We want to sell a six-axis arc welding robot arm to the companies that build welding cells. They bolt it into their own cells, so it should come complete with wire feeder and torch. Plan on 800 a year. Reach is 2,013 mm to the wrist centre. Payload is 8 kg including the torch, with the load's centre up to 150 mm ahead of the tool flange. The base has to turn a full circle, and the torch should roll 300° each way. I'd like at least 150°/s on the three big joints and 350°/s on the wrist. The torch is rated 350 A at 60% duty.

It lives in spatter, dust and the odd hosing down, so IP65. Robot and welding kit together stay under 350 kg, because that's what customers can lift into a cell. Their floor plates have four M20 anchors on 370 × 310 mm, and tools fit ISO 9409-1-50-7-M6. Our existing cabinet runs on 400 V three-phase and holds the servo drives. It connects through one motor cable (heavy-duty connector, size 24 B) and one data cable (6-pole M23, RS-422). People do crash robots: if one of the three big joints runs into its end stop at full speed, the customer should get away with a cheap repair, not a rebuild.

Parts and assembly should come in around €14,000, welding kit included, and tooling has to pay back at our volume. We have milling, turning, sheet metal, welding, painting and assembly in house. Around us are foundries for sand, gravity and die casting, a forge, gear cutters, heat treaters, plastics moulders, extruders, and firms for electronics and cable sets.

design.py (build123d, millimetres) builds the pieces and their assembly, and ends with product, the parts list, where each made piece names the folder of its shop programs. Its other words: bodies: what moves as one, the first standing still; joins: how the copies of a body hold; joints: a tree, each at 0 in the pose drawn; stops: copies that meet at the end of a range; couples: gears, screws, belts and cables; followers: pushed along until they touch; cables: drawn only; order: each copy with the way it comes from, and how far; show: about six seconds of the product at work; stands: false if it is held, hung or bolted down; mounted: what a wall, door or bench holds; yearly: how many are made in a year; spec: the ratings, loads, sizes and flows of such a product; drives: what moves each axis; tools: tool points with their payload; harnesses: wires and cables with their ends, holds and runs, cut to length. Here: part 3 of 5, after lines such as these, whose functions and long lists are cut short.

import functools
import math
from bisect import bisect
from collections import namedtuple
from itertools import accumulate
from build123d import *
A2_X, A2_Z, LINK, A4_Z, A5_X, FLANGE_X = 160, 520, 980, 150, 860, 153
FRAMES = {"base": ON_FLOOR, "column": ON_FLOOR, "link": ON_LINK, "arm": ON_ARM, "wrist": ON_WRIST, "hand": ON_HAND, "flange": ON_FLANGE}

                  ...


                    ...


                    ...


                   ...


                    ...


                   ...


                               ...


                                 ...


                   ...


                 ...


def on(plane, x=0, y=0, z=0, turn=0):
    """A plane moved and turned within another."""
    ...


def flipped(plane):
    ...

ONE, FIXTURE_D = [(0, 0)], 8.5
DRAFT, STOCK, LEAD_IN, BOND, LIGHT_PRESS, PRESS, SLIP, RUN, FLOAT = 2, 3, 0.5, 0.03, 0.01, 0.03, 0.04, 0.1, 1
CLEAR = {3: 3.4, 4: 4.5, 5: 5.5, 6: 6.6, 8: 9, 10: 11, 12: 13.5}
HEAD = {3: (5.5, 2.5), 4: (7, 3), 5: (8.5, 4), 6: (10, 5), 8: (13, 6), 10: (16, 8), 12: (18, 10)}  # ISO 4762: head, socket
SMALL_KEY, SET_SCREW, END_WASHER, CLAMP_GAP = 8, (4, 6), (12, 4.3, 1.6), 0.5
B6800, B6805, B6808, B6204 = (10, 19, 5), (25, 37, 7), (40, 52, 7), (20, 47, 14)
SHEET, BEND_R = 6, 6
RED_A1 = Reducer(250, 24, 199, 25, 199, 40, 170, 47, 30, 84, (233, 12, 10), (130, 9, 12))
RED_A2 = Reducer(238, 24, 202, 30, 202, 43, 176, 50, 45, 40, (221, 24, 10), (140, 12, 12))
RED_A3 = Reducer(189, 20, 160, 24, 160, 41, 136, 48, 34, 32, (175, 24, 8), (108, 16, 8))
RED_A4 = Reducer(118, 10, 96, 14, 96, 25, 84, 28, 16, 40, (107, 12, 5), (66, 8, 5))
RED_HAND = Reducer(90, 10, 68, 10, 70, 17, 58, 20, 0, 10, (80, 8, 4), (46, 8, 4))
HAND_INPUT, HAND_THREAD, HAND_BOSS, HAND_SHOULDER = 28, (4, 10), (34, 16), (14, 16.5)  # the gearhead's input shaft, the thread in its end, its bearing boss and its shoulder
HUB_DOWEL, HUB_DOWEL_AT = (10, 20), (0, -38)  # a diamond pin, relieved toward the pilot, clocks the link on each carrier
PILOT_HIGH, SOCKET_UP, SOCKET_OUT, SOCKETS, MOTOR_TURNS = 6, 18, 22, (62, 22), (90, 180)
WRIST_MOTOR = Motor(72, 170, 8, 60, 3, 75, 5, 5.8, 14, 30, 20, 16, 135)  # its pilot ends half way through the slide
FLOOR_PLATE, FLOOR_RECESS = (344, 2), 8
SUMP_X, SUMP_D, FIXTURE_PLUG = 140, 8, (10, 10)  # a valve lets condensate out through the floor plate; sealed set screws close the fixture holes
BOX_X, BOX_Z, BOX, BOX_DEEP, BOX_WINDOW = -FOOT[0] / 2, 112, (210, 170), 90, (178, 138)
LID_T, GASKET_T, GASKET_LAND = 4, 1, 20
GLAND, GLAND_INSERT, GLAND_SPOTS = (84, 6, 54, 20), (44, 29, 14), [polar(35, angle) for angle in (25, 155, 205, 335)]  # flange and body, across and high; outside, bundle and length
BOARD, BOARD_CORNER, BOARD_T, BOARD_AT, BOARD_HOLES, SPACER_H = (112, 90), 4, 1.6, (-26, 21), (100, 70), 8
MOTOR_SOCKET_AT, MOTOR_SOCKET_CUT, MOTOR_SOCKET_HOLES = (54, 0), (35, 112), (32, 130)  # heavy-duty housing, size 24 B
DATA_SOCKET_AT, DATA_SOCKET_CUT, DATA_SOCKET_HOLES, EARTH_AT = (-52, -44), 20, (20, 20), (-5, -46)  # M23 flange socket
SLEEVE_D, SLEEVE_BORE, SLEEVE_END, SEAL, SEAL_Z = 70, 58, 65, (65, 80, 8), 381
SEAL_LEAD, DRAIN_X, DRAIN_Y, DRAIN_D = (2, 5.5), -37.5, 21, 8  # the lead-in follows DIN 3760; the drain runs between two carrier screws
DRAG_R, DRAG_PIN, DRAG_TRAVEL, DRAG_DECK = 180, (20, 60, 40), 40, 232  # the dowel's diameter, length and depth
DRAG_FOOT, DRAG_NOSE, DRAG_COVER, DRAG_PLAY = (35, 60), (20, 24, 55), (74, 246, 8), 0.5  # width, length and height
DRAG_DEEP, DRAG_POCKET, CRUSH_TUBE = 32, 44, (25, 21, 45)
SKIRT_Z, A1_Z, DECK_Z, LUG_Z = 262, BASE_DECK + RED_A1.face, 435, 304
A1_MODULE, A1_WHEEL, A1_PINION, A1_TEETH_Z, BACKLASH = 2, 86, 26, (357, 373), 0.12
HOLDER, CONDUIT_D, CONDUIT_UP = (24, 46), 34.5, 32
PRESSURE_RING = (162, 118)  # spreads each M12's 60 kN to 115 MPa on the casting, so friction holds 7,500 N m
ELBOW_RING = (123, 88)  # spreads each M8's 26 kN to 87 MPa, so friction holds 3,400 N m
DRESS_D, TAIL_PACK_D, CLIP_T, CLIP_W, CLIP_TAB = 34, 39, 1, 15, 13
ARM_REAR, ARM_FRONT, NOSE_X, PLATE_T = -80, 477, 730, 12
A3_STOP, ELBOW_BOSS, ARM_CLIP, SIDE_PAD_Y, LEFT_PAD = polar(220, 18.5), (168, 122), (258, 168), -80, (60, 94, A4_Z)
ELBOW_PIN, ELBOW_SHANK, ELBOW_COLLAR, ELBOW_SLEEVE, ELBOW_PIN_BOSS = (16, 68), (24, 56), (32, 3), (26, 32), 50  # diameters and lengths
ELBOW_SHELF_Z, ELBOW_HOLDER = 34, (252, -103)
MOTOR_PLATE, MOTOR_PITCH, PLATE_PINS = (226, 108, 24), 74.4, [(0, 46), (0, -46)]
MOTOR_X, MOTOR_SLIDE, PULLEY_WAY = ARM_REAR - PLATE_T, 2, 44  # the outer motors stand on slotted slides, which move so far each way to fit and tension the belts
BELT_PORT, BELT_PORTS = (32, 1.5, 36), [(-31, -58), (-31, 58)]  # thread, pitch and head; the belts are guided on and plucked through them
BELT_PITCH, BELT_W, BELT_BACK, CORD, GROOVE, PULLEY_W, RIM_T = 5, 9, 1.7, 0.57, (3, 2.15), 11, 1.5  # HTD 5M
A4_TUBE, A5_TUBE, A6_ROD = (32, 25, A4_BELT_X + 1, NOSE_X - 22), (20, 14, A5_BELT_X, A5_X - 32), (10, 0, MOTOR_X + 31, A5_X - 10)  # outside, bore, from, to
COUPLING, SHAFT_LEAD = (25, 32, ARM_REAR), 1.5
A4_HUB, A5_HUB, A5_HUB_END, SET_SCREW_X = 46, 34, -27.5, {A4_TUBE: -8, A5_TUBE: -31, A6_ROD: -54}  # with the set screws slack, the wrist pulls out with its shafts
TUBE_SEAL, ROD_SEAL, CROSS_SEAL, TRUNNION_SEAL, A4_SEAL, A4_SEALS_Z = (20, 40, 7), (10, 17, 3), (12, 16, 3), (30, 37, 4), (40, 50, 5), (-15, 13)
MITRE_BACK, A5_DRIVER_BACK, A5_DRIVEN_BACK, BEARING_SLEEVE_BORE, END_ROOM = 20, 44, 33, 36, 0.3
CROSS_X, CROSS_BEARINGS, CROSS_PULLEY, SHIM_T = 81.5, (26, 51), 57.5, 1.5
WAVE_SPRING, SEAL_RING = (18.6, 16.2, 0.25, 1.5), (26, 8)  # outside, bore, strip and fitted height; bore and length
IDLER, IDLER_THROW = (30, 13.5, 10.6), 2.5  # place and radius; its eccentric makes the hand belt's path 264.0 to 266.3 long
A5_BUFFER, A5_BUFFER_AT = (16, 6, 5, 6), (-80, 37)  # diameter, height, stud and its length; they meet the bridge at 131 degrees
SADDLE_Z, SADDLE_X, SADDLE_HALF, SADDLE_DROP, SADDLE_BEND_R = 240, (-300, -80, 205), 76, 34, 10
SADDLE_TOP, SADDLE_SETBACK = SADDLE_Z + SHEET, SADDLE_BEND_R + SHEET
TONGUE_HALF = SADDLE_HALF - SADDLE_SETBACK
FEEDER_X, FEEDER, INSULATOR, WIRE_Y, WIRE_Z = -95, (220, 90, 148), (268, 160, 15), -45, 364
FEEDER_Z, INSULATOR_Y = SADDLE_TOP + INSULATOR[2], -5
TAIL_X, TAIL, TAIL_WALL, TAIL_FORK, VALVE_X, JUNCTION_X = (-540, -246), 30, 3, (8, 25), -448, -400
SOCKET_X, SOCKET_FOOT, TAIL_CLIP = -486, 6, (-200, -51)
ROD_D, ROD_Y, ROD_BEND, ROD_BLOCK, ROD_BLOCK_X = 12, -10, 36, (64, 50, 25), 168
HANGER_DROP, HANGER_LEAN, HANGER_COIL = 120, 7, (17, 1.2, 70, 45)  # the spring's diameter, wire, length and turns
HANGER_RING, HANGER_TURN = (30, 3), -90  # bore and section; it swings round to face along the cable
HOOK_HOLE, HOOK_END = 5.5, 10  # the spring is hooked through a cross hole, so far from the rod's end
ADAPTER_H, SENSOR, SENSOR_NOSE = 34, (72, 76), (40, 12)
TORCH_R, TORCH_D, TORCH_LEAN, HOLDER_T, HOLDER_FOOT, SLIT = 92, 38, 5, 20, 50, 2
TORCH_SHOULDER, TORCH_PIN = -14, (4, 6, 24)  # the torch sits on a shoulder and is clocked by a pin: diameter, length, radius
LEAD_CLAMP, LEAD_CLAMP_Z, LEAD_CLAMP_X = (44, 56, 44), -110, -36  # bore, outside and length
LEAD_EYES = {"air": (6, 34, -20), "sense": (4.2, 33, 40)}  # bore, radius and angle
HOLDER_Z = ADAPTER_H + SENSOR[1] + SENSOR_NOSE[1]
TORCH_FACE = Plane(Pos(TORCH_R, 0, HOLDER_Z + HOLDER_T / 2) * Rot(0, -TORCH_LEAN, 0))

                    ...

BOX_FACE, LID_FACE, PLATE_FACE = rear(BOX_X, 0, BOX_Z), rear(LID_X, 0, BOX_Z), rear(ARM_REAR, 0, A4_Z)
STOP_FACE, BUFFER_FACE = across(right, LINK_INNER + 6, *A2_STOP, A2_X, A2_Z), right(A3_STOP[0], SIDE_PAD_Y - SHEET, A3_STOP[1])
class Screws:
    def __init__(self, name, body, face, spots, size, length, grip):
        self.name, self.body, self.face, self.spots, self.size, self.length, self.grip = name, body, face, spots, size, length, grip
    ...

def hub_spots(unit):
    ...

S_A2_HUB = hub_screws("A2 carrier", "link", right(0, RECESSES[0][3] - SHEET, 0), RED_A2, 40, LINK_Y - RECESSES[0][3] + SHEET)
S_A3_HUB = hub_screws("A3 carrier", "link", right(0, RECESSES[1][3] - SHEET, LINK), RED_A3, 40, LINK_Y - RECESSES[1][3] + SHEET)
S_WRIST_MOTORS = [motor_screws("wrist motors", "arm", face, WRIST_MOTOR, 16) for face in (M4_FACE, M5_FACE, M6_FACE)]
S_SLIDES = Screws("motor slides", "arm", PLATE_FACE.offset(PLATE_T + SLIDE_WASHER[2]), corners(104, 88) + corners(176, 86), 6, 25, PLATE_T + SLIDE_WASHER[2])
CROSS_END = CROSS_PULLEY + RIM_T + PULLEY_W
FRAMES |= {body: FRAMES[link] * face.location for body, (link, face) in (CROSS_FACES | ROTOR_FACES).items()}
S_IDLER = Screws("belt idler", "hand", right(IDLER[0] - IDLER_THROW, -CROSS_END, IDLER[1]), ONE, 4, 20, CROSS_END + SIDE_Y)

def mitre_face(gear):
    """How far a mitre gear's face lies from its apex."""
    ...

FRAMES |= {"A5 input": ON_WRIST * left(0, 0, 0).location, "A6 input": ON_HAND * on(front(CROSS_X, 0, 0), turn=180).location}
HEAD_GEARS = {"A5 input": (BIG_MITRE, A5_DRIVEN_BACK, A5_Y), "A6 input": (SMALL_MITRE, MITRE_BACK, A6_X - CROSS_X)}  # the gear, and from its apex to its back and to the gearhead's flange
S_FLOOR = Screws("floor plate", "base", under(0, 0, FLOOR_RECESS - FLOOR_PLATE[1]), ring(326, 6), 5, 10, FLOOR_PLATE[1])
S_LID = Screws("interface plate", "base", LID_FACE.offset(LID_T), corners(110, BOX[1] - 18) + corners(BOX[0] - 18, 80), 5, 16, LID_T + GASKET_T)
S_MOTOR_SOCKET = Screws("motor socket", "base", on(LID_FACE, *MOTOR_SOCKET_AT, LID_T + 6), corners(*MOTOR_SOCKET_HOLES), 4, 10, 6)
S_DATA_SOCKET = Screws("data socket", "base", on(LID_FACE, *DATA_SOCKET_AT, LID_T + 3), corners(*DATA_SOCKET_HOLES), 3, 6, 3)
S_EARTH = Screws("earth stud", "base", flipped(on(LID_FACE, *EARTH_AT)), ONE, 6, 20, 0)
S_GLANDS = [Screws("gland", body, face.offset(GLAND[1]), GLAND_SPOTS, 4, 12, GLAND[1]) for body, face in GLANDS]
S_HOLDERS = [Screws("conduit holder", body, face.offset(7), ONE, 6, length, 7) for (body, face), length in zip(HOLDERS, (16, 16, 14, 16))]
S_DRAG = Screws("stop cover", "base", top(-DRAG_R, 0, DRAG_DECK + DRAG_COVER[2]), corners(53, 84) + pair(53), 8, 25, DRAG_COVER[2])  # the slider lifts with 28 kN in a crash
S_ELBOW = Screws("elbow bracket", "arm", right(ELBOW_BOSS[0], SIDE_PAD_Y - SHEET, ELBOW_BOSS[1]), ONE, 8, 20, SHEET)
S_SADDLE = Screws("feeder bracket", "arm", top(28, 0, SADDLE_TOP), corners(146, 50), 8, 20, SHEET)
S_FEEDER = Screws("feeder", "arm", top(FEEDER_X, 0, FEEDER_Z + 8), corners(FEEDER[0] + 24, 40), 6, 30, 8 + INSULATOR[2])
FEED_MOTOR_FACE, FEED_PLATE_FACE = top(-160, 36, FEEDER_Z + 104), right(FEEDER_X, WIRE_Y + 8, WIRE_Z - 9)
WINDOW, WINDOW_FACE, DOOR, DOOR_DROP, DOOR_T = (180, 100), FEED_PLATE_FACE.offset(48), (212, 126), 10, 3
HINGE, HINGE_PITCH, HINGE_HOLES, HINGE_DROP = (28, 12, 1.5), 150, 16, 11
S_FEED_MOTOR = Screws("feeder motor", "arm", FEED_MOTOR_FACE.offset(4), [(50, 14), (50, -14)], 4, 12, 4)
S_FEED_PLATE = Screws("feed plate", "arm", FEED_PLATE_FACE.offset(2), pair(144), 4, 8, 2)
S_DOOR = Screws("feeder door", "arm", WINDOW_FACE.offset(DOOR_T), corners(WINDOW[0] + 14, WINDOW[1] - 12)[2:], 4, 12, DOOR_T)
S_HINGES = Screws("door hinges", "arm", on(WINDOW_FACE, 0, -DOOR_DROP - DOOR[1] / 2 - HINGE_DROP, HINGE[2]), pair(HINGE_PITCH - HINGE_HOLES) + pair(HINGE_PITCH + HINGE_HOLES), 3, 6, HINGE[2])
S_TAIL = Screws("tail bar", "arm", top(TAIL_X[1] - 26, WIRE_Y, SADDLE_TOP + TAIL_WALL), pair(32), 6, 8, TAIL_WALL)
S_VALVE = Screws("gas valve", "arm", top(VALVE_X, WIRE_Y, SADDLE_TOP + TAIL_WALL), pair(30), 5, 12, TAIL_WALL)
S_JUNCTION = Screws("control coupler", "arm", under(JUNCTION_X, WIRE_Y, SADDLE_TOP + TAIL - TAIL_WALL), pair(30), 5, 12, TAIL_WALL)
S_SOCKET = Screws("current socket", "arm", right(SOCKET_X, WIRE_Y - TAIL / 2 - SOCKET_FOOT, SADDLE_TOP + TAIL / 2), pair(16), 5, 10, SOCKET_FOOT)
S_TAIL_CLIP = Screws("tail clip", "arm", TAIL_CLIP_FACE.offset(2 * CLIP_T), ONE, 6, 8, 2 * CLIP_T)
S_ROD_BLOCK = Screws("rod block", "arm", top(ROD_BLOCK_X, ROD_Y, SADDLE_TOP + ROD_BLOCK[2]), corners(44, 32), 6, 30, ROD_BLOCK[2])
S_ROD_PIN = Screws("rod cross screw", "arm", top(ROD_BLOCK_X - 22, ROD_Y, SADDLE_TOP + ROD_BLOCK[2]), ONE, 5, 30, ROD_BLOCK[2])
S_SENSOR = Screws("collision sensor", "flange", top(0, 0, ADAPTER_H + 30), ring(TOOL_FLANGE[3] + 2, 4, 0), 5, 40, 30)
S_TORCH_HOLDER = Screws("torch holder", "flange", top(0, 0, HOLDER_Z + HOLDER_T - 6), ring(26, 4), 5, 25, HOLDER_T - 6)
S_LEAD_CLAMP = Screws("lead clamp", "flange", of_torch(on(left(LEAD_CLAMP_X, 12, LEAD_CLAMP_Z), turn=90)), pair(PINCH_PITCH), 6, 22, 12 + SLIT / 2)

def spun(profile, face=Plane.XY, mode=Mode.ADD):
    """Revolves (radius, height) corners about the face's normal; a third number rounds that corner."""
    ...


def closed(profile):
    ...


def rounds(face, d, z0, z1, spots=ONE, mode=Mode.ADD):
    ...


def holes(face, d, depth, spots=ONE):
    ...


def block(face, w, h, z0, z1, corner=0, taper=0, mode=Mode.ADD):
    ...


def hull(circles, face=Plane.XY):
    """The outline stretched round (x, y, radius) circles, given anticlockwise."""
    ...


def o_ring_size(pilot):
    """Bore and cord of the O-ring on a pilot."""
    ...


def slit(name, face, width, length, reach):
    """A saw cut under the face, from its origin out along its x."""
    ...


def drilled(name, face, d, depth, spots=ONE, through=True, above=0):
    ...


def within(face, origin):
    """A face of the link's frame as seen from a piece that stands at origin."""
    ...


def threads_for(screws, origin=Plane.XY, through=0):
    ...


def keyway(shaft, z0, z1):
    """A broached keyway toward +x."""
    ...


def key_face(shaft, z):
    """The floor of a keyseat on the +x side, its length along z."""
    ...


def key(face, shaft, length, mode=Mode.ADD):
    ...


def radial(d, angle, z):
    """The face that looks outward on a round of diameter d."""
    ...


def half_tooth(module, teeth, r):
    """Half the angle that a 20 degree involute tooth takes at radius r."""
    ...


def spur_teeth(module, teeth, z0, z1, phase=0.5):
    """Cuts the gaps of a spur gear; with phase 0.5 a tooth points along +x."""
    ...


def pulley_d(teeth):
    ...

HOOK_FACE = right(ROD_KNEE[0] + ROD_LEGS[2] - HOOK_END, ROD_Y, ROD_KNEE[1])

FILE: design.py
def make_tail_bar():
    with BuildPart() as bar:
        end, length = front(TAIL_X[0], WIRE_Y, SADDLE_TOP + TAIL / 2), TAIL_X[1] - TAIL_X[0]
        block(end, TAIL, TAIL, 0, length, 2 * TAIL_WALL)
        block(end, TAIL - 2 * TAIL_WALL, TAIL - 2 * TAIL_WALL, 0, length, TAIL_WALL, mode=Mode.SUBTRACT)
        slit("fork", on(top(TAIL_X[0] + TAIL_FORK[1], WIRE_Y, SADDLE_TOP + (TAIL + TAIL_FORK[0]) / 2), turn=180), TAIL_FORK[0], TAIL, TAIL_FORK[1] + 1)
        for screws in (S_TAIL, S_VALVE, S_JUNCTION):
            drilled("access holes", screws.face.offset(TAIL - TAIL_WALL), HEAD[screws.size][0] + 1, TAIL_WALL, screws.spots)
            drilled(screws.name, flipped(screws.face.offset(-TAIL_WALL)), CLEAR[screws.size], TAIL_WALL, screws.spots)
        threads_for(S_SOCKET, through=TAIL_WALL)
    return bar.part


# ---- Sheet pieces
def bend(face, length, radius=BEND_R):
    """A square bend that carries a sheet on from the face's -y side up toward its +z; the sheet's underside lies in the face."""
    with BuildSketch(Plane(face.location * front(-length / 2, 0, radius + SHEET).location)) as arc:
        Circle(radius + SHEET)
        Circle(radius, mode=Mode.SUBTRACT)
        Rectangle(2 * radius + SHEET, 2 * radius + SHEET, align=(Align.MIN, Align.MAX), mode=Mode.INTERSECT)
    extrude(arc.sketch, length)


def panel(face, points, thick=SHEET):
    """A flat of sheet through (x, y) corners, given anticlockwise; a third number rounds that corner."""
    extrude(outline(points, face), thick)


def outline(points, face=Plane.XY):
    with BuildSketch(face) as flat:
        Polygon(*[p[:2] for p in points], align=None)
        for x, y, radius in (p for p in points if len(p) > 2):
            fillet(flat.vertices().sort_by_distance((x, y, 0))[0], radius)
    return flat.sketch


SETBACK = BEND_R + SHEET


ELBOW_X, ELBOW_TOP, ELBOW_REACH = (150, 230, 278), 138, 37


def make_elbow_bracket():
    x0, x1, x2 = ELBOW_X
    with BuildPart() as bracket:
        panel(right(0, SIDE_PAD_Y, 0), [(x0, ELBOW_SHELF_Z + SETBACK), (x1, ELBOW_SHELF_Z + SETBACK), (x1, 90, 10), (x0 + 36, ELBOW_TOP, 10), (x0, ELBOW_TOP, 10)])
        bend(on(right((x0 + x1) / 2, SIDE_PAD_Y, ELBOW_SHELF_Z + SETBACK), turn=180), x1 - x0)
        panel(top(0, SIDE_PAD_Y, ELBOW_SHELF_Z), [(x0, -SETBACK), (x0, -ELBOW_REACH, 6), (x2, -ELBOW_REACH, 6), (x2, -SETBACK - 3, 6), (x1, -SETBACK - 3), (x1, -SETBACK)])
        holes(S_ELBOW.face, CLEAR[S_ELBOW.size], SHEET)
        drilled("stop pin", flipped(BUFFER_FACE.offset(-SHEET)), ELBOW_SHANK[0] + 0.5, SHEET)
        threads_for(S_HOLDERS[2], through=SHEET)
    return bracket.part


TIE_AT, TIE_SLOT = (60, -44), (14, 6)


def make_feeder_bracket():
    x0, x1, x2 = SADDLE_X
    with BuildPart() as bracket:
        panel(top(0, 0, SADDLE_Z), [(x0, -TONGUE_HALF, 10), (x2, -TONGUE_HALF), (x2, TONGUE_HALF), (x0, TONGUE_HALF, 10)])
        for side in (1, -1):
            bend(on(under((x1 + x2) / 2, side * TONGUE_HALF, SADDLE_TOP), turn=90 - 90 * side), x2 - x1, SADDLE_BEND_R)
            panel(right(0, side * (SADDLE_HALF - SHEET / 2) + SHEET / 2, SADDLE_TOP), [(x1, -SADDLE_DROP, 8), (x2, -SADDLE_DROP, 8), (x2, -SADDLE_SETBACK), (x1, -SADDLE_SETBACK)])
        holes(S_SADDLE.face, CLEAR[S_SADDLE.size], SHEET, S_SADDLE.spots)
        block(top(*TIE_AT, SADDLE_Z), *TIE_SLOT, 0, SHEET, 2, mode=Mode.SUBTRACT)
        for screws in (S_FEEDER, S_TAIL, S_TAIL_CLIP, S_ROD_BLOCK, S_ROD_PIN):
            threads_for(screws, through=SHEET)
    return bracket.part


def make_floor_plate():
    d, thick = FLOOR_PLATE
    with BuildPart() as plate:
        rounds(Plane.XY, d, 0, thick)
        holes(top(0, 0, thick), CLEAR[S_FLOOR.size], thick, S_FLOOR.spots)
        holes(top(-SUMP_X, 0, thick), SUMP_D, thick)
    return plate.part


def make_stop_cover():
    width, length, thick = DRAG_COVER
    with BuildPart() as cover:
        block(Plane.XY, width, length, 0, thick, 6)
        block(Plane.XY, DRAG_NOSE[0] + 2, 2 * DRAG_TRAVEL + DRAG_NOSE[1] + 1.5 * CRUSH_TUBE[2], 0, thick, 1, mode=Mode.SUBTRACT)
        holes(top(0, 0, thick), CLEAR[S_DRAG.size], thick, S_DRAG.spots)
    return cover.part


def pressure_ring(outside, bore, screws):
    with BuildPart() as part:
        rounds(Plane.XY, outside, 0, SHEET)
        holes(top(0, 0, SHEET), bore, SHEET)
        drilled(screws.name, top(0, 0, SHEET), CLEAR[screws.size], SHEET, screws.spots)
    return part.part


def make_pressure_ring(): return pressure_ring(*PRESSURE_RING, S_A2_HUB)
def make_elbow_pressure_ring(): return pressure_ring(*ELBOW_RING, S_A3_HUB)


def make_motor_slide():
    (length, high, corner), face = MOTOR_PLATE, top(0, 0, PLATE_T)
    x0, x1, slot = MOTOR_PITCH - WRIST_MOTOR.side / 2, length / 2 - MOTOR_SLIDE, CLEAR[S_SLIDES.size]
    with BuildPart() as slide:
        panel(face.offset(-SHEET), [(x0, -high / 2, 3), (x1, -high / 2, corner), (x1, high / 2, corner), (x0, high / 2, 3)])
        holes(face, WRIST_MOTOR.pilot + 0.2, SHEET, [(MOTOR_PITCH, 0)])
        with BuildSketch(face):
            with Locations([spot for spot in S_SLIDES.spots if spot[0] > 0]):
                SlotCenterToCenter(2 * MOTOR_SLIDE, slot)
        extrude(amount=-SHEET, mode=Mode.SUBTRACT)
        threads_for(S_WRIST_MOTORS[0], PLATE_FACE, SHEET)
    return slide.part


def make_insulating_plate():
    with BuildPart() as plate:
        block(top(FEEDER_X, INSULATOR_Y, SADDLE_TOP), *INSULATOR[:2], 0, INSULATOR[2])
        drilled("feeder screws", top(FEEDER_X, 0, FEEDER_Z), 8, INSULATOR[2], S_FEEDER.spots)
        drilled("room for the tail clip's screw", top(*TAIL_CLIP, FEEDER_Z), 8, INSULATOR[2])
        drilled("room for screw heads", S_SADDLE.face.offset(INSULATOR[2]), 18, INSULATOR[2], [spot for spot in S_SADDLE.spots if spot[0] < 0])
    return plate.part


def make_interface_plate():
    with BuildPart() as plate:
        block(Plane.XY, BOX[0] - 1, BOX[1] - 1, 0, LID_T, 10)
        block(top(*MOTOR_SOCKET_AT, 0), *MOTOR_SOCKET_CUT, 0, LID_T, 2, mode=Mode.SUBTRACT)
        holes(top(0, 0, LID_T), DATA_SOCKET_CUT, LID_T, [DATA_SOCKET_AT])
        holes(top(0, 0, LID_T), CLEAR[S_LID.size], LID_T, S_LID.spots)
        drilled("spacers", top(*BOARD_AT, LID_T), 4.2, LID_T, corners(*BOARD_HOLES))
        for screws in (S_MOTOR_SOCKET, S_DATA_SOCKET, S_EARTH):
            threads_for(screws, LID_FACE, LID_T)
    return plate.part


def make_lid_gasket():
    with BuildPart() as gasket:
        block(Plane.XY, BOX[0] - 1, BOX[1] - 1, -0.25, GASKET_T + 0.25, 10)
        block(Plane.XY, BOX[0] - 2 * GASKET_LAND, BOX[1] - 2 * GASKET_LAND, -1, 2, 20, mode=Mode.SUBTRACT)
        holes(top(0, 0, 2), 10, 3, S_LID.spots)  # a washer in each hole stops the squeeze at a third
    return gasket.part


def make_resolver_board():
    with BuildPart() as board:
        block(Plane.XY, *BOARD, 0, BOARD_T, BOARD_CORNER)
        holes(top(0, 0, BOARD_T), 3.2, BOARD_T, corners(*BOARD_HOLES))
    return board.part


# ---- Standard parts and bought units
@functools.cache
def screw(size, length):
    head, socket = HEAD[size]
    tip = min(0.12 * size, 0.6)
    with BuildPart() as part:
        spun(closed([(size / 2 - tip, -length), (size / 2, tip - length), (size / 2, 0), (head / 2, 0), (head / 2, 0.9 * size), (head / 2 - 0.1 * size, size)]))
        with BuildSketch(top(0, 0, size)):
            RegularPolygon(socket / 2, 6, major_radius=False)
        extrude(amount=-0.55 * size, mode=Mode.SUBTRACT)
    return part.part


@functools.cache
def tube(d, bore, length):
    with BuildPart() as part:
        spun([(bore / 2, 0), (d / 2, 0), (d / 2, length), (bore / 2, length)])
    return part.part


@functools.cache
def snap_ring(d, bore, width):
    with BuildPart() as part:
        add(tube(d, bore, width))
        block(top(d / 2, 0, 0), d / 2, 2 * width, 0, width, mode=Mode.SUBTRACT)
    return part.part


def bearing_ring(seat_d, bore, outside, width, gap):
    """The row of balls is drawn as a ridge of the inner ring, in the outer one's groove"""
    r, high = bore / 2 + 0.16 * (outside - bore) + gap, 0.08 * (outside - bore)
    with BuildPart() as race:
        spun([(seat_d / 2, 0), (r, 0), (r, width / 2 - high), (r + high, width / 2), (r, width / 2 + high), (r, width), (seat_d / 2, width)])
    return race.part


def inner_ring(bore, outside, width): return bearing_ring(bore - LIGHT_PRESS, bore, outside, width, 0)
def outer_ring(bore, outside, width): return bearing_ring(outside, bore, outside, width, RUN / 2)


@functools.cache
def revolved(*profile):
    with BuildPart() as part:
        spun(closed(list(profile)))
    return part.part


def dowel(d, length): return revolved((0.4 * d, 0), (d / 2, 0.1 * d), (d / 2, length - 0.1 * d), (0.4 * d, length))


@functools.cache
def diamond_pin(d, length):
    """Round where it is pressed in; the other half bears on two lands, toward +x and -x."""
    with BuildPart() as pin:
        add(dowel(d, length))
        with BuildSketch():
            Circle(d)
            Polygon((-0.63 * d, 0), (0, -0.4 * d), (0.63 * d, 0), (0, 0.4 * d), align=None, mode=Mode.SUBTRACT)
        extrude(amount=length / 2, mode=Mode.SUBTRACT)
    return pin.part


@functools.cache
def parallel_key(shaft, length):
    with BuildPart() as part:
        key(Plane.XY, shaft, length)
    return part.part


def o_ring_z(unit): return -2 * o_ring_size(unit.spigot)[1]


@functools.cache
def o_ring(pilot):
    bore, cord = o_ring_size(pilot)
    with BuildPart() as part:
        Torus((bore + cord) / 2, cord / 2)
    return part.part


def ring_groove(r0, r1, z, width):
    spun([(r0, z - width / 2), (r1, z - width / 2), (r1, z + width / 2), (r0, z + width / 2)], mode=Mode.SUBTRACT)


def o_ring_groove(pilot, z):
    bore, cord = o_ring_size(pilot)
    ring_groove(bore / 2, pilot / 2 + 1, z, 1.4 * cord)


def main_bearings(unit):
    """Half the section of a reducer's main bearings, and where they lie: two angular-contact ones, or one with crossed rollers."""
    half = (unit.spigot - unit.hub) / 4
    return half, [unit.high - 2 * half - 2] + [2 - unit.deep + half] * (unit is not RED_HAND)


@functools.cache
def reducer_case(unit):
    half, levels = main_bearings(unit)
    inside = unit.hub / 2 + RUN / 2
    with BuildPart() as case:
        spun([(inside, -unit.deep), (unit.spigot / 2 - 1, -unit.deep), (unit.spigot / 2 - SLIP / 2, 1 - unit.deep), (unit.spigot / 2 - SLIP / 2, 0), (unit.flange / 2, 0), (unit.flange / 2, unit.thick),
              (unit.collar / 2, unit.thick), (unit.collar / 2, unit.high - 1), (unit.collar / 2 - 1, unit.high), (inside, unit.high)])
        if unit is RED_HAND:
            spun([(HAND_SHOULDER[0] / 2 + RUN / 2, -HAND_BOSS[1]), (HAND_BOSS[0] / 2, -HAND_BOSS[1]), (HAND_BOSS[0] / 2, -unit.deep), (inside + 1, -unit.deep), (inside + 1, 2 - unit.deep), (HAND_SHOULDER[0] / 2 + RUN / 2, 2 - unit.deep)])
        for z in levels:
            ring_groove(inside - 1, unit.hub / 2 + half, z, 2 * half)
        o_ring_groove(unit.spigot, o_ring_z(unit))
        pcd, count, size = unit.case_ring
        holes(top(0, 0, unit.thick), CLEAR[size], unit.thick, ring(pcd, count))
    return case.part


def reducer_bearings(unit, place):
    half, levels = main_bearings(unit)
    return [place * Pos(0, 0, z - half) * tube(unit.hub + 2 * half, unit.hub - 2 * half, 2 * half) for z in levels]


def hub_depth(unit): return 2.5 * unit.hub_ring[2]

@functools.cache
def reducer_carrier(unit):
    half, levels = main_bearings(unit)
    size = unit.hub_ring[2]
    with BuildPart() as carrier:
        spun(closed([(unit.hub / 2 - SLIP / 2, -unit.back), (unit.hub / 2 - SLIP / 2, unit.face - LEAD_IN), (unit.hub / 2 - LEAD_IN, unit.face)]))
        for z in levels:
            ring_groove(unit.hub / 2 - half - RUN / 2, unit.hub, z, 2 * half + RUN)
        if unit is not RED_HAND:
            rounds(Plane.XY, unit.bore, -unit.back, unit.face - 8, mode=Mode.SUBTRACT)
        if unit in (RED_A1, RED_A4):
            ring_groove(0, unit.bore / 2 + 2, 0, 6 + RUN)
            holes(top(0, 0, unit.face), SLEEVE_D + 2 if unit is RED_A1 else A4_TUBE[1], 8)
        if unit is RED_A1:
            holes(top(-DRAIN_X, DRAIN_Y, unit.face), DRAIN_D, 12)
        if unit in (RED_A2, RED_A3):
            holes(top(*HUB_DOWEL_AT, unit.face), HUB_DOWEL[0] + 0.02, HUB_DOWEL[1] / 2 + 1)
        if unit is RED_A4:
            for z in A4_SEALS_Z:
                rounds(Plane.XY, A4_SEAL[1], z, z + A4_SEAL[2], mode=Mode.SUBTRACT)
        holes(top(0, 0, unit.face), *((CLEAR[size], unit.face + unit.back) if unit is RED_A4 else (size, hub_depth(unit))), hub_spots(unit))
    return carrier.part


@functools.cache
def reducer_input(unit, start, shaft=0, depth=0, bore=0):
    """The input of a hollow reducer, from start on; a keyed tube goes depth into it."""
    r = unit.bore / 2 - RUN / 2
    with BuildPart() as part:
        spun([(bore / 2, start), (r, start), (r, -3), (r + 2, -3), (r + 2, 3), (r, 3), (r, unit.face - 9), (bore / 2, unit.face - 9)])
        if shaft:
            rounds(Plane.XY, shaft + BOND, start, start + depth, mode=Mode.SUBTRACT)
            keyway(shaft, start, start + depth)
        else:
            z0, z1 = (A1_Z - z for z in A1_TEETH_Z[::-1])
            spun([(bore / 2, z0), (A1_MODULE * (A1_WHEEL + 2) / 2, z0), (A1_MODULE * (A1_WHEEL + 2) / 2, z1), (bore / 2, z1)])
            spur_teeth(A1_MODULE, A1_WHEEL, z0, z1)
    return part.part


def input_gear(unit, motor, gap, end_screw):
    """The input gear that the reducer's maker bores for the motor, whose flange lies gap behind the reducer's. It comes out with the motor."""
    start, tip, head, r = PILOT_HIGH + 2, gap + unit.face - 9, motor.reach + end_screw.grip, unit.bore / 2 - RUN / 2
    bores = [(motor.shaft + BOND, start, motor.reach), (CLEAR[end_screw.size], motor.reach, head), (HEAD[end_screw.size][0] + 1, head, tip)]
    with BuildPart() as part:
        spun([(r, tip), (r, start), *((d / 2, z) for d, *ends in bores for z in ends)])
        keyway(motor.shaft, start, motor.reach)
    return part.part


HEAD_KEY = key_face(RED_HAND.bore, 4.4 - HAND_INPUT)


@functools.cache
def wave_generator():
    r, collar, shoulder, cam = RED_HAND.bore / 2, HAND_SHOULDER[0] / 2, -HAND_SHOULDER[1], 2 + RUN - RED_HAND.deep
    with BuildPart() as part:
        spun(closed([(r - 0.3, -HAND_INPUT), (r, 0.3 - HAND_INPUT), (r, shoulder), (collar, shoulder), (collar, cam), (24, cam), (24, -RUN)]))
        key(HEAD_KEY, RED_HAND.bore, SMALL_KEY, Mode.SUBTRACT)
        holes(under(0, 0, -HAND_INPUT), *HAND_THREAD)  # tapped centre hole DIN 332
    return part.part


def gear_shim(body):
    """Picked from the measured housing and gearhead, it sets the gear's mounting distance."""
    _, back, flange = HEAD_GEARS[body]
    return FRAMES[body] * Pos(0, 0, back) * tube(16, RED_HAND.bore + RUN, flange - HAND_SHOULDER[1] - back)


def motor_inside(motor):
    """Outside, bore, length and place along z of what stands inside a motor's case."""
    room, journal, run = round(0.74 * motor.side), motor.shaft + 1 + RUN, motor.length - 20
    return {"stator": (room, round(0.6 * room) + 1, round(0.5 * run), [-round(0.5 * run) - 22]), "brake": (room, journal, round(0.16 * run), [-round(0.7 * run) - 22]),
            "resolver": (40, journal, 14, [6 - motor.length]), "bearing": (2 * motor.shaft + 4, journal, 12, [-18, 20 - motor.length]), "seal": (motor.shaft + 16, motor.shaft + 1, 7, [motor.rise - 7])}


def motor_sockets(motor):
    """The mouths of the power and resolver sockets."""
    aim = Vector(*polar(1, motor.aim)).rotate(Axis.X, 90)
    return [Plane(Vector(0, motor.side / 2 + SOCKET_UP, z - motor.length) + aim * SOCKET_OUT, (0, 1, 0), aim) for z in SOCKETS]


@functools.cache
def motor_case(motor):
    inside, half, cap = motor_inside(motor), motor.side / 2, 40 - motor.length
    with BuildPart() as case:
        block(Plane.XY, motor.side - 4, motor.side - 4, cap, -motor.flange, 6)
        block(Plane.XY, motor.side, motor.side, -motor.length, cap, 0.3 * motor.side)
        chamfer(case.edges().group_by(Axis.Z)[0], round(0.07 * motor.side))
        spun(closed([(0.15 * motor.side, 0), (0.15 * motor.side, 0.05 * motor.side, 1.5)]), under(0, 0, -motor.length))  # the cap over the shaft's rear end
        notch = motor.pcd / 2 / math.sqrt(2) - HEAD[motor.screw][0] / 2 - 2
        for x, y in corners(2 * notch + half, 2 * notch + half):
            block(top(x, y, 0), half, half, -motor.length, -motor.flange, motor.screw, mode=Mode.SUBTRACT)
        block(Plane.XY, motor.side, motor.side, -motor.flange, 0, 0.1 * motor.side)
        spun(closed([(motor.pilot / 2 - SLIP / 2, 0), (motor.pilot / 2 - SLIP / 2, motor.rise - LEAD_IN), (motor.pilot / 2 - LEAD_IN, motor.rise)]))
        if motor is not WRIST_MOTOR:
            o_ring_groove(motor.pilot, PILOT_HIGH / 2)
        for mouth, d in zip(motor_sockets(motor), (motor.power, motor.signal)):
            rounds(mouth, d, -SOCKET_OUT, 0)
            block(left(0, 0, mouth.offset(-SOCKET_OUT).origin.Z), d + 2, d + 2, half - 4, half + SOCKET_UP + d / 2 + 1, 0.4 * d)
        holes(Plane.XY, motor.hole, motor.flange, ring(motor.pcd, 4))
        rounds(Plane.XY, inside["stator"][0], 34 - motor.length, -20, mode=Mode.SUBTRACT)
        rounds(Plane.XY, motor.shaft + 2, 6 - motor.length, PILOT_HIGH, mode=Mode.SUBTRACT)
        for d, _, length, levels in (inside["resolver"], inside["bearing"], inside["seal"]):
            for z in levels:
                rounds(Plane.XY, d, z, z + length, mode=Mode.SUBTRACT)
    return case.part


def motor_parts(motor, name, places):
    d, bore, length, levels = motor_inside(motor)[name]
    return [place * Pos(0, 0, z) * tube(d, bore, length) for place in places for z in levels]


def motor_seals(motor, places):
    d, bore, width, _ = motor_inside(motor)["seal"]
    return [place * under(0, 0, motor.rise).location * lip_seal(bore, d, width) for place in places]


@functools.cache
def motor_rotor(motor):
    _, bore, length, (z,) = motor_inside(motor)["stator"]
    journal, r = (motor.shaft + 1) / 2, motor.shaft / 2
    with BuildPart() as rotor:
        spun(closed([(journal, 6 + RUN - motor.length), (journal, z), (bore / 2 - 0.5, z), (bore / 2 - 0.5, z + length), (journal + 2, z + length), (journal + 2, -20 - RUN), (journal, -20 - RUN),
                     (journal, PILOT_HIGH + 1), (r, PILOT_HIGH + 1), (r, motor.reach - LEAD_IN), (r - LEAD_IN, motor.reach)]))
        key(key_face(motor.shaft, motor.reach / 2 + 3), motor.shaft, 0.6 * motor.reach)
        holes(top(0, 0, motor.reach), motor.screw, 2.5 * motor.screw)  # tapped centre hole DIN 332
    return rotor.part


@functools.cache
def mitre_gear(gear, back, hub, bore, recess=0):
    """A mitre gear with its apex at the origin; recess is the shouldered seat of a bearing, which the gear's maker bores in its face."""
    module, teeth, width = gear
    cone = module * teeth / math.sqrt(2)
    toe = 1 - width / cone
    def at(height, share=1): return share * (cone + height) / math.sqrt(2), share * (cone - height) / math.sqrt(2)
    virtual = teeth * math.sqrt(2)
    flank = [polar(cone + k * module, 180 / virtual - half_tooth(module, virtual, cone + k * module), -cone) for k in (-1.25, -0.6, 0, 0.6, 1.3)]
    gap = [Vector(at(h)[0], side * w, at(h)[1]) for side in (1, -1) for h, w in flank[::side]]
    cutter = Solid.make_loft([Wire.make_polygon([p * share for p in gap]) for share in (toe - 0.05, 1.1)], ruled=True)
    heel, face_z = at(-1.8 * module), mitre_face(gear)
    with BuildPart() as part:
        spun(closed([at(-1.8 * module, toe), at(module, toe), at(module), heel, (hub / 2, heel[1] + 1), (hub / 2, back)]))
        add([Rot(0, 0, 360 * (k + 0.25) / teeth) * cutter for k in range(teeth)], mode=Mode.SUBTRACT)
        start = A5_X - A5_TUBE[3] if recess else face_z
        rounds(Plane.XY, bore + BOND, start, back, mode=Mode.SUBTRACT)
        keyway(bore, start, back)
        if recess:
            rounds(Plane.XY, recess, face_z, MITRE_BACK + SHIM_T + B6800[2], mode=Mode.SUBTRACT)
            rounds(Plane.XY, ROD_SEAL[1], face_z, start, mode=Mode.SUBTRACT)
    return part.part


@functools.cache
def belt(teeth, other, distance, *idlers):  # drawn without its teeth
    wheels = [(0, 0, pulley_d(teeth) / 2), (distance, 0, pulley_d(other) / 2), *idlers]
    with BuildPart() as part:
        extrude(hull([(x, y, r + BELT_BACK) for x, y, r in wheels]), BELT_W)
        extrude(hull(wheels), BELT_W, mode=Mode.SUBTRACT)
    return part.part


def belt_idler():  # wheel and eccentric hub are drawn as one
    x, z, r = IDLER
    with BuildPart() as idler:
        spun(closed([(6, -S_IDLER.grip), (6, -PULLEY_W), (r, -PULLEY_W), (r, 0)]), right(x, -CROSS_END, z))
        holes(S_IDLER.face, CLEAR[S_IDLER.size], S_IDLER.grip)
    return idler.part


COUPLING_SCREW = radial(COUPLING[0], -90, SET_SCREW_X[A6_ROD] - COUPLING[2])


def coupling():
    d, length, x0 = COUPLING
    split = A6_ROD[2] - x0
    with BuildPart() as part:
        rounds(Plane.XY, d, 0, length)
        for shaft, z0, z1 in ((WRIST_MOTOR.shaft, 0, split), (A6_ROD[0], split, length)):
            rounds(Plane.XY, shaft + BOND, z0, z1, mode=Mode.SUBTRACT)
            keyway(shaft, z0, z1)
        holes(COUPLING_SCREW, SET_SCREW[0], d / 2)
    return part.part


@functools.cache
def lip_seal(bore, outside, width):
    """Its open side, which faces the oil, looks along -z."""
    r, deep = bore / 2, (outside - bore) / 2
    with BuildPart() as part:
        spun([(r + u * deep, v * width) for u, v in ((1, 0), (1, 1), (0.15, 1), (-min(0.12, 0.6 / deep), 0.3), (0.25, 0.1), (0.4, 0.7), (0.7, 0.7), (0.7, 0))])
    return part.part


def wave_spring():
    """One open turn with three waves, drawn 0.1 into each of its seats."""
    outside, bore, strip, high = WAVE_SPRING
    with BuildPart() as spring:
        for angle in range(35, 386, 10):
            z = high / 2 + (high + 0.2 - strip) / 2 * math.cos(math.radians(3 * angle))
            with BuildSketch(Plane((*polar((outside + bore) / 4, angle), z), (0, 0, 1), (*polar(1, angle + 90), 0))):
                Rectangle(strip, (outside - bore) / 2)
        loft()
    return spring.part


@functools.cache
def gland_half():
    (flange, thick, body, high), (insert, _, length) = GLAND, GLAND_INSERT
    with BuildPart() as half:
        spun([(insert / 2 - 3, 0), (flange / 2, 0), (flange / 2, thick, 1), (body / 2, thick, 2), (body / 2, high, 3), (insert / 2 - 3, high)])
        ring_groove(0, insert / 2, high / 2, length)
        holes(top(0, 0, thick), CLEAR[S_GLANDS[0].size], thick, GLAND_SPOTS)
        split(bisect_by=Plane.XZ)
    return half.part


def gland_insert():  # it has a slit hole for each cable, drawn as one
    d, bore, length = GLAND_INSERT
    return up((GLAND[3] - length) / 2) * tube(d + 2, bore, length)


def drain_valve(): return revolved((4.5, -0.8), (5, 0), (SUMP_D / 2 + 0.2, 0), (SUMP_D / 2 + 0.2, FLOOR_PLATE[1]), (6, FLOOR_PLATE[1]), (2, FLOOR_PLATE[1] + 4))


def hexagon_part(flats, high, bore=0, studs=()):
    with BuildPart() as part:
        with BuildSketch():
            RegularPolygon(flats / 2, 6, major_radius=False)
        extrude(amount=high)
        for d, z0, z1 in studs:
            rounds(Plane.XY, d, z0, z1)
        if bore:
            holes(top(0, 0, high), bore, high)
    return part.part


@functools.cache
def socket_part(flats, deep, *profile):
    """A plug or set screw with a hexagon socket in its top."""
    with BuildPart() as part:
        spun(closed(list(profile)))
        with BuildSketch(top(0, 0, profile[-1][1])):
            RegularPolygon(flats / 2, 6, major_radius=False)
        extrude(amount=-deep, mode=Mode.SUBTRACT)
    return part.part


def oil_plug(): return socket_part(5, 5, (5, -8), (5, 0), (7, 0), (7, 3))
def port_plug(): return socket_part(8, 6, (BELT_PORT[0] / 2, -8), (BELT_PORT[0] / 2, 0), (BELT_PORT[2] / 2, 0), (BELT_PORT[2] / 2, 4))
def set_screw(size, length): return socket_part(size / 2, 0.4 * length, (size / 2 - 0.75, -length), (size / 2, 0.75 - length), (size / 2, 0))


def stud_buffer():
    d, high, stud, length = A5_BUFFER
    return revolved((stud / 2, -length), (stud / 2, 0), (d / 2, 0), (d / 2, high, 3))


def clip_eye(d): return 0, d / 2 + CLIP_TAB, d / 2 + CLIP_T


BRAKE_HOSE_D, CARRIER_W, CARRIER_T, CARRIER_TURN = 6, 8, 2, 120
JAW_REACH = 15  # past the clip's middle, toward its tab
ON_PACK = (0, *polar((DRESS_D + BRAKE_HOSE_D) / 2 + CLIP_T + CARRIER_T / 2, CARRIER_TURN, *clip_eye(DRESS_D)[1:]))


@functools.cache
def hose_carrier():  # its jaws snap over a clip of the dress pack, and its eye takes the white hose
    loops = [(front(*clip_eye(DRESS_D)), DRESS_D + 2 * CLIP_T), (front(*ON_PACK), BRAKE_HOSE_D)]
    with BuildPart() as carrier:
        for eye, d in loops:
            rounds(eye, d + 2 * CARRIER_T, -CARRIER_W / 2, CARRIER_W / 2)
        for eye, d in loops:
            rounds(eye, d, -CARRIER_W, CARRIER_W, mode=Mode.SUBTRACT)
        block(on(loops[0][0], 0, -JAW_REACH - DRESS_D / 2), DRESS_D, DRESS_D, -CARRIER_W, CARRIER_W, mode=Mode.SUBTRACT)
    return carrier.part


@functools.cache
def p_clip(d):
    eye = front(*clip_eye(d))
    with BuildPart() as clip:
        rounds(eye, d + 2 * CLIP_T, -CLIP_W / 2, CLIP_W / 2)
        panel(Plane.XY, [(-CLIP_W / 2, -8, 5), (CLIP_W / 2, -8, 5), (CLIP_W / 2, eye.origin.Y), (-CLIP_W / 2, eye.origin.Y)], 2 * CLIP_T)
        rounds(eye, d, -CLIP_W, CLIP_W, mode=Mode.SUBTRACT)
        holes(top(0, 0, 2 * CLIP_T), 6.4, 2 * CLIP_T)
    return clip.part


@functools.cache
def conduit_holder():
    length, width = HOLDER
    with BuildPart() as holder:
        panel(front(-length / 2, 0, 0), [(-15, 0), (15, 0), (width / 2, 14, 4), (width / 2, CONDUIT_UP + width / 2, 18), (-width / 2, CONDUIT_UP + width / 2, 18), (-width / 2, 14, 4)], length)
        rounds(front(0, 0, CONDUIT_UP), CONDUIT_D, -length, length, mode=Mode.SUBTRACT)
        rounds(Plane.XY, 11, 7, 60, mode=Mode.SUBTRACT)
        holes(top(0, 0, 7), CLEAR[6], 7)
    return holder.part


def motor_socket():
    width, length = MOTOR_SOCKET_CUT
    with BuildPart() as socket:
        block(Plane.XY, 45, MOTOR_SOCKET_HOLES[1] + 10, 0, S_MOTOR_SOCKET.grip, 5)
        block(Plane.XY, 43, length + 8, S_MOTOR_SOCKET.grip, 29, 5)
        block(Plane.XY, width - 1, length - 1, -14, 0, 2)
        block(Plane.XY, width, length - 1, 14, 29, 2, mode=Mode.SUBTRACT)
        rounds(Plane.XY, 2.5, 14, 25, [(7 * (i - 1.5), 14.65 * (module - 2.5) + row) for i in range(4) for module in range(6) for row in (-3, 3)])
    return socket.part


def data_socket():
    with BuildPart() as socket:
        block(Plane.XY, 27, 27, 0, 3, 3)
        rounds(Plane.XY, 22, 3, 22)
        rounds(Plane.XY, DATA_SOCKET_CUT - 0.5, -10, 0)
        holes(top(0, 0, 22), 18, 12)
        rounds(Plane.XY, 1.5, 10, 18, ring(10, 6))
    return socket.part


def with_holes(part, spots, size, thick):
    with BuildPart() as drilled_part:
        add(part)
        holes(top(0, 0, thick), CLEAR[size], thick, spots)
    return drilled_part.part


FEEDER_SIDE, FEEDER_ENDS = WIRE_Y - 40, (FEEDER_X - FEEDER[0] / 2, FEEDER_X + FEEDER[0] / 2)
FEED_ROLLS = [right(x, WIRE_Y + 8, WIRE_Z + z) for x in (-130, -52) for z in (19, -19)]
OUTLET_X, INLET_Z = 66, 378
POWER_STUD, SENSOR_SOCKET = front(FEEDER_ENDS[1], WIRE_Y - 22, WIRE_Z - 40), front(FEEDER_ENDS[1], WIRE_Y + 12, WIRE_Z - 44)
FEEDER_CONTROL, FEEDER_GAS, FEEDER_AIR = (rear(FEEDER_ENDS[0] - 10, y, FEEDER_Z + z) for y, z in ((45, 16), (WIRE_Y - 28, 16), (0, 24)))


def feeder_housing():
    length, width, high = FEEDER
    with BuildPart() as housing:
        block(right(FEEDER_X, FEEDER_SIDE + width, FEEDER_Z + high / 2), length, high, 0, width, 8)
        block(top(FEEDER_X, 0, FEEDER_Z), length + 42, 60, 0, 8, 6)
        block(top(FEEDER_X - 20, 36, FEEDER_Z), length - 40, 72, 0, 104, 12)
        block(WINDOW_FACE, *WINDOW, -48, 0, 6, mode=Mode.SUBTRACT)
        spun(closed([(5, 0), (5, 8), (11, 8), (11, 40, 2)]), top(-14, WIRE_Y - 14, FEEDER_Z + high))
        spun(closed([(21, 0), (21, 14), (14, 14), (14, 36), (16.5, 36), (16.5, OUTLET_X + 12 - FEEDER_ENDS[1])]), front(FEEDER_ENDS[1], WIRE_Y, WIRE_Z))
        spun(closed([(12, 0), (12, 8), (5, 8), (5, 26)]), POWER_STUD)
        rounds(SENSOR_SOCKET, 14, 0, 12)
        rounds(FEEDER_CONTROL, 20, -10, 0)
        for port in (FEEDER_GAS, FEEDER_AIR):
            rounds(port, 14, -10, 0)
        holes(rear(FEEDER_ENDS[0], WIRE_Y, INLET_Z), 14, 16)
        holes(S_FEEDER.face, CLEAR[6], 8, S_FEEDER.spots)
        holes(FEED_MOTOR_FACE, 4, 10, S_FEED_MOTOR.spots)
        holes(FEED_PLATE_FACE, 4, 10, S_FEED_PLATE.spots)
        holes(WINDOW_FACE, 4, 11, S_DOOR.spots)
        holes(S_HINGES.face.offset(-HINGE[2]), 3, 7, S_HINGES.spots)
    return housing.part


LUG_T, BOOT_TURN = 4, -30  # the welding cable's lug, under the nut


def terminal_boot():  # covers stud, nut and lug
    with BuildPart() as boot:
        spun(closed([(15, 0), (15, 31, 4)]))
        block(top(0, -20, 0), 30, 40, 3, 31, 2)
        rounds(Plane.XY, 22.6, 0, 29, mode=Mode.SUBTRACT)
        block(top(0, -14, 0), 27, 54, 5, 29, 12, mode=Mode.SUBTRACT)
        block(top(0, -30, 0), 27, 24, 5, 29, mode=Mode.SUBTRACT)
    return boot.part


def feeder_motor():
    with BuildPart() as motor:
        spun(closed([(32, 0), (32, 46), (40, 48), (40, 84), (44, 84), (44, 102), (38, 104), (36, 126, 10)]), on(FEED_MOTOR_FACE, -8, 2))
        block(on(FEED_MOTOR_FACE, 28), 58, 44, 0, S_FEED_MOTOR.grip, 5)
        holes(S_FEED_MOTOR.face, CLEAR[4], S_FEED_MOTOR.grip, S_FEED_MOTOR.spots)
    return motor.part


def feed_rolls():
    with BuildPart() as rolls:
        block(WINDOW_FACE, WINDOW[0] - 20, WINDOW[1] - 4, -48, -46, 6)
        for face in FEED_ROLLS:
            spun(closed([(10, 0), (10, 4), (18.5, 4), (18.5, 14), (8, 14), (8, 30)]), face)
        block(on(FEED_PLATE_FACE, 4, 9), 34, 12, 0, 14, 3)  # the wire guide, and the pivot of the pressure arms above it
        spun(closed([(9, 0), (9, 16), (5, 16), (5, 22, 1)]), on(FEED_PLATE_FACE, 4, 34))
        holes(S_FEED_PLATE.face, CLEAR[4], S_FEED_PLATE.grip, S_FEED_PLATE.spots)
    return rolls.part


def feeder_door():
    with BuildPart() as door:
        block(on(WINDOW_FACE, 0, -DOOR_DROP), *DOOR, 0, DOOR_T, 8)
        holes(S_DOOR.face, CLEAR[4], DOOR_T, S_DOOR.spots)
    return door.part


@functools.cache
def door_hinge():  # leaves and pin are drawn as one
    length, leaf, thick = HINGE
    with BuildPart() as hinge_part:
        block(top(0, leaf / 2 - 2, DOOR_T), length, leaf, 0, thick, 1)
        block(top(0, -leaf / 2 - 3, 0), length, leaf, 0, thick, 1)
        rounds(front(0, -3.2, 3.2), 6, -length / 2 - 1, length / 2 + 1)
        holes(top(0, -HINGE_DROP, thick), CLEAR[S_HINGES.size], thick, pair(HINGE_HOLES))
    return hinge_part.part


GUARD = [(FEEDER_ENDS[0] - 20, WIRE_Y, INLET_Z), (-305, -48, 372), (-396, -60, 343), (-482, -78, 295)]
GUARD_WAY = (-0.8, -0.15, -0.58)


def conduit_guard():
    with BuildPart() as guard:
        with BuildLine() as path:
            Spline(*GUARD, tangents=[(-1, 0, 0), GUARD_WAY])
        for share, d in ((0, 38), (0.15, 37), (0.3, 31), (0.5, 28), (0.7, 26), (0.85, 22), (1, 17)):
            with BuildSketch(Plane(path.line @ share, z_dir=path.line % share, x_dir=(path.line % share).cross(Vector(0, 1, 0)))):
                Circle(d / 2)
        loft()
        spun(closed([(7, -12), (7, 0), (20, 0), (20, 22)]), rear(FEEDER_ENDS[0], WIRE_Y, INLET_Z))
    return guard.part


VALVE, VALVE_AT, COUPLING_LONG = (62, 56, 34), (VALVE_X + 8, WIRE_Y - 12), 40
VALVE_END, VALVE_Z = VALVE_AT[0] + VALVE[0] / 2, SADDLE_TOP - 21
VALVE_INS = [front(VALVE_END, VALVE_AT[1] + y, VALVE_Z) for y, _ in pair(26)]
VALVE_OUTS = [front(VALVE_END, WIRE_Y + y, SADDLE_TOP + 20) for y, _ in pair(50)]
VALVE_COIL = left(VALVE_AT[0], VALVE_AT[1] + VALVE[1] / 2, VALVE_Z)
JUNCTION_IN = Plane((JUNCTION_X + 35, WIRE_Y - 15, SADDLE_TOP + TAIL + 19), z_dir=(1, -0.4, -0.18))
JUNCTION_OUT, JUNCTION_VALVE = (left(JUNCTION_X + x, WIRE_Y + 24, SADDLE_TOP + TAIL + 23) for x in (6, -12))
CURRENT_IN, CURRENT_OUT = Plane((SOCKET_X + 61, -101, 256), z_dir=(1, 0.05, -0.22)), Plane((SOCKET_X + 74, -102, 222), z_dir=(1, 0, -0.22))
CURRENT_PIN, CURRENT_PLUG = (13, 18), 92  # EN 60974-12, size 70 to 95


def gas_valve():  # one solenoid for the shielding gas, one for the air that blows the nozzle out
    length, width, high = VALVE
    with BuildPart() as valve:
        panel(right(VALVE_END, VALVE_AT[1] + width / 2, SADDLE_TOP), [(0, 0), (-length, 0), (-length, -12, 4), (-36, -high, 12), (0, -high, 3)], width)
        spun(closed([(13, 0), (13, 10, 4)]), under(VALVE_END - 17, VALVE_AT[1], SADDLE_TOP - high))
        block(under(VALVE_END - 15, WIRE_Y, SADDLE_TOP), 16, 66, 0, 12, 7)
        for port in VALVE_OUTS:
            spun(closed([(7.5, -22), (7.5, 8, 5)]), top(*port.offset(-15).origin))
            rounds(port, 13, -15, 0)
        for port in VALVE_INS:
            holes(port, 12, 10)
        holes(S_VALVE.face.offset(-TAIL_WALL), 5, 13, S_VALVE.spots)
    return valve.part


@functools.cache
def hose_coupling():
    with BuildPart() as part:
        spun(closed([(6, -8), (6, 0), (8, 0), (8, 9), (11, 9, 1), (11, 26, 1), (7, 26), (7, 29), (9, 29), (9, COUPLING_LONG)]))
        with BuildSketch():
            RegularPolygon(9.5, 6, major_radius=False)
        extrude(amount=7)
        rounds(Plane.XY, 6, -8, COUPLING_LONG, mode=Mode.SUBTRACT)
    return part.part


def current_socket():  # an angled socket, whose own cable runs forward to the feeder
    foot = S_SOCKET.face.offset(-SOCKET_FOOT)
    with BuildPart() as socket:
        block(on(foot, 14), 62, 22, 0, SOCKET_FOOT, 6)
        spun(closed([(10, SOCKET_FOOT), (12, 40)]), on(foot, 33))
        spun(closed([(12, -44, 6), (16, -28, 10), (16, 0, 2)]), CURRENT_IN)
        spun(closed([(14, -44, 8), (14, -16, 10), (10, 0)]), CURRENT_OUT)
        rounds(Plane(CURRENT_OUT.offset(-29).origin, z_dir=CURRENT_IN.offset(-20).origin - CURRENT_OUT.offset(-29).origin), 22, 0, 32)
        holes(S_SOCKET.face, CLEAR[S_SOCKET.size], SOCKET_FOOT, S_SOCKET.spots)
        holes(CURRENT_IN, *CURRENT_PIN)
    return socket.part


def current_plug():  # the lug by which it locks in a quarter turn is left off
    d, length = CURRENT_PIN
    with BuildPart() as plug:
        spun(closed([(d / 2 - 1, 1 - length), (d / 2, 2 - length), (d / 2, 0), (15, 0, 2), (16, 30, 30), (14, 56),
                     *((13 - k / 4 - 1.5 * (k % 2), 60 + 4 * k) for k in range(8)), (10, CURRENT_PLUG)]), CURRENT_IN)
    return plug.part


def control_coupler():
    with BuildPart() as coupler:
        block(top(JUNCTION_X, WIRE_Y, SADDLE_TOP + TAIL), 42, 22, 0, 18, 8)
        spun(closed([(11, -62, 5), (17, -50, 10), (17, -14, 2), (13, -12), (13, 0)]), JUNCTION_IN)
        for port, d in ((JUNCTION_OUT, 14), (JUNCTION_VALVE, 11)):
            rounds(port, d, -22, 0)
        holes(S_JUNCTION.face.offset(-TAIL_WALL), 5, 13, S_JUNCTION.spots)
    return coupler.part


PLUG_END = 238


def torch_plug():
    with BuildPart() as plug:
        spun(closed([(21, OUTLET_X), (21, 88), (25, 90, 3), (25, 125, 20), (19, 160, 20), (16, PLUG_END, 3)]), front(0, WIRE_Y, WIRE_Z))
        holes(rear(OUTLET_X, WIRE_Y, WIRE_Z), 33, 12)
    return plug.part


HANGER_FACE = on(HOOK_FACE, turn=-HANGER_LEAN)
HANGER_DOWN = Plane(HANGER_FACE.origin, HANGER_FACE.x_dir, -HANGER_FACE.y_dir)
HANGER_EYE = Plane(on(HANGER_DOWN, z=HANGER_DROP, turn=-HANGER_TURN).location * front(0, 0, 0).location)


def cable_hanger():  # an extension spring: one loop is hooked through the rod, and the other end carries the ring through which the cable slides; it swings and stretches as the wrist pulls
    d, wire, length, turns = HANGER_COIL
    down, start = HANGER_DOWN, 18
    with BuildPart() as turn:
        with BuildLine() as path:
            Helix(length / turns, length / turns, d / 2)
        with BuildSketch(Plane(path.line @ 0, z_dir=path.line % 0)):
            Circle(wire / 2)
        sweep(path=path.line, is_frenet=True)
    with BuildPart() as hanger:
        add([down.offset(start + length * k / turns).location * turn.part for k in range(turns)])
        for face, bore, section, z in ((on(front(*HOOK_FACE.origin), 0, -HOOK_HOLE), ROD_D, wire, start), (HANGER_EYE, *HANGER_RING, start + length)):
            with Locations(face):
                Torus((bore + section) / 2, section / 2)
            tip = down.from_local_coords((d / 2, 0, z))
            toward = (tip - face.origin) - face.z_dir * (tip - face.origin).dot(face.z_dir)
            leg = face.origin + toward.normalized() * (bore + section) / 2 - tip
            rounds(Plane(tip, z_dir=leg), 0.9 * wire, -wire / 4, leg.length)
    return hanger.part


def collision_sensor():
    (d, high), (nose, _) = SENSOR, SENSOR_NOSE
    with BuildPart() as sensor:
        spun(closed([(10 - SLIP, -4), (10 - SLIP, 0), (d / 2, 0, 2), (d / 2, high - 12), (d / 2 - 8, high), (nose / 2, high), (nose / 2, HOLDER_Z - ADAPTER_H), (6 - SLIP, HOLDER_Z - ADAPTER_H), (6 - SLIP, HOLDER_Z - ADAPTER_H + 6)]), top(0, 0, ADAPTER_H))
        holes(S_SENSOR.face, CLEAR[5], S_SENSOR.grip, S_SENSOR.spots)
        rounds(S_SENSOR.face, 10, 0, high, S_SENSOR.spots, Mode.SUBTRACT)
        holes(top(0, 0, HOLDER_Z), 5, 14, S_TORCH_HOLDER.spots)
        rounds(SENSOR_PORT, 10, -10, 0)
    return sensor.part


SENSOR_PORT = Plane((*polar(SENSOR[0] / 2 + 6, -45), ADAPTER_H + 20), z_dir=(*polar(1, -45), 0))
TORCH_BACK, NECK_START, NECK_BEND, NECK_R, NECK_ANGLE, NOZZLE = -220, 70, 105, 60, 40, 70  # neck and nozzle
NOZZLE_AT = Pos(-NECK_R, 0, NECK_BEND) * Rot(0, -NECK_ANGLE, 0) * Pos(NECK_R, 0, 15)
TORCH_NUT, TORCH_CASE, TORCH_NOSE = (36, -148, -134), (54, 50, -86), 18  # thread, from and to; width, thickness and rear end; radius
TORCH_HANDLE = [(13, TORCH_BACK), *((13 + 3 * (k % 2), TORCH_BACK + 6 * k) for k in range(1, 7)), (15, -182), (17.5, TORCH_NUT[1]), (TORCH_NUT[0] / 2, TORCH_NUT[1]), (TORCH_NUT[0] / 2, TORCH_NUT[2]),
                (LEAD_CLAMP[0] / 2, TORCH_NUT[2]), (LEAD_CLAMP[0] / 2, TORCH_SHOULDER), (TORCH_D / 2, TORCH_SHOULDER), (TORCH_D / 2, 38), (TORCH_NOSE, 40), (TORCH_NOSE, 66, 10), (12, NECK_START + 14), (9, NECK_START + 14), (9, NECK_START)]
AIR_PORT, SENSE_PORT = radial(2 * TORCH_NOSE - 2, LEAD_EYES["air"][2], 58), radial(2 * TORCH_NOSE - 2, 75, 54)
AIR_ELBOW = (22, 18)  # its reach out from the torch, and back along it
S_SENSE = Screws("sense lead", "flange", of_torch(SENSE_PORT), ONE, 4, 8, 0)


def torch_handle():
    (d, length, r), (width, thick, start) = TORCH_PIN, TORCH_CASE
    with BuildPart() as handle:
        block(Plane.XY, width, thick, start, TORCH_SHOULDER, 16)
        chamfer(handle.edges().group_by(Axis.Z)[0], 2.5)
        spun(closed(TORCH_HANDLE))
        for side in (left(0, thick / 2, (start + TORCH_SHOULDER) / 2), right(0, -thick / 2, (start + TORCH_SHOULDER) / 2)):
            block(side, 20, 54, -1.5, 0, 6, mode=Mode.SUBTRACT)
            rounds(on(side, turn=90), 7, -1.5, 0, pair(38))  # the heads of the screws that close the case
        spun(closed([(d / 2, 0), (d / 2, length - LEAD_IN), (d / 2 - LEAD_IN, length)]), top(-r, 0, TORCH_SHOULDER))
        for port, size in ((AIR_PORT, 6), (SENSE_PORT, S_SENSE.size)):
            block(port, 16, 16, 0, 2, mode=Mode.SUBTRACT)
            holes(port, size, 9)
    return handle.part

def torch_nut():
    d, z0, z1 = TORCH_NUT
    with BuildPart() as nut:
        spun([(d / 2, z0), (22, z0), (24, z0 + 2), (24, z1), (d / 2, z1)])
        rounds(Plane.XY, 5, z0, z1, ring(51, 12), Mode.SUBTRACT)
    return nut.part


def lead_clamp():
    (bore, d, length), middle, screws = LEAD_CLAMP, top(0, 0, LEAD_CLAMP_Z), within(S_LEAD_CLAMP.face, TORCH_FACE)
    with BuildPart() as clamp:
        spun(closed([(d / 2, -length / 2, 2), (d / 2, length / 2, 2)]), middle)
        block(on(screws, 0, 4), length - 2, 28, -24, 0, 6)
        for hole, r, angle in LEAD_EYES.values():
            block(on(middle, *polar(r - 3, angle), turn=angle), hole + 12, hole + 6, -8, 8, 4)
            rounds(middle, hole, -8, 8, [polar(r, angle)], Mode.SUBTRACT)
        rounds(middle, bore, -length, length, mode=Mode.SUBTRACT)
        block(on(middle, -d / 2 - 10), d, SLIT, -length, length, mode=Mode.SUBTRACT)
        holes(screws, CLEAR[S_LEAD_CLAMP.size], S_LEAD_CLAMP.grip, S_LEAD_CLAMP.spots)
        holes(screws, S_LEAD_CLAMP.size, 24, S_LEAD_CLAMP.spots)
    return clamp.part
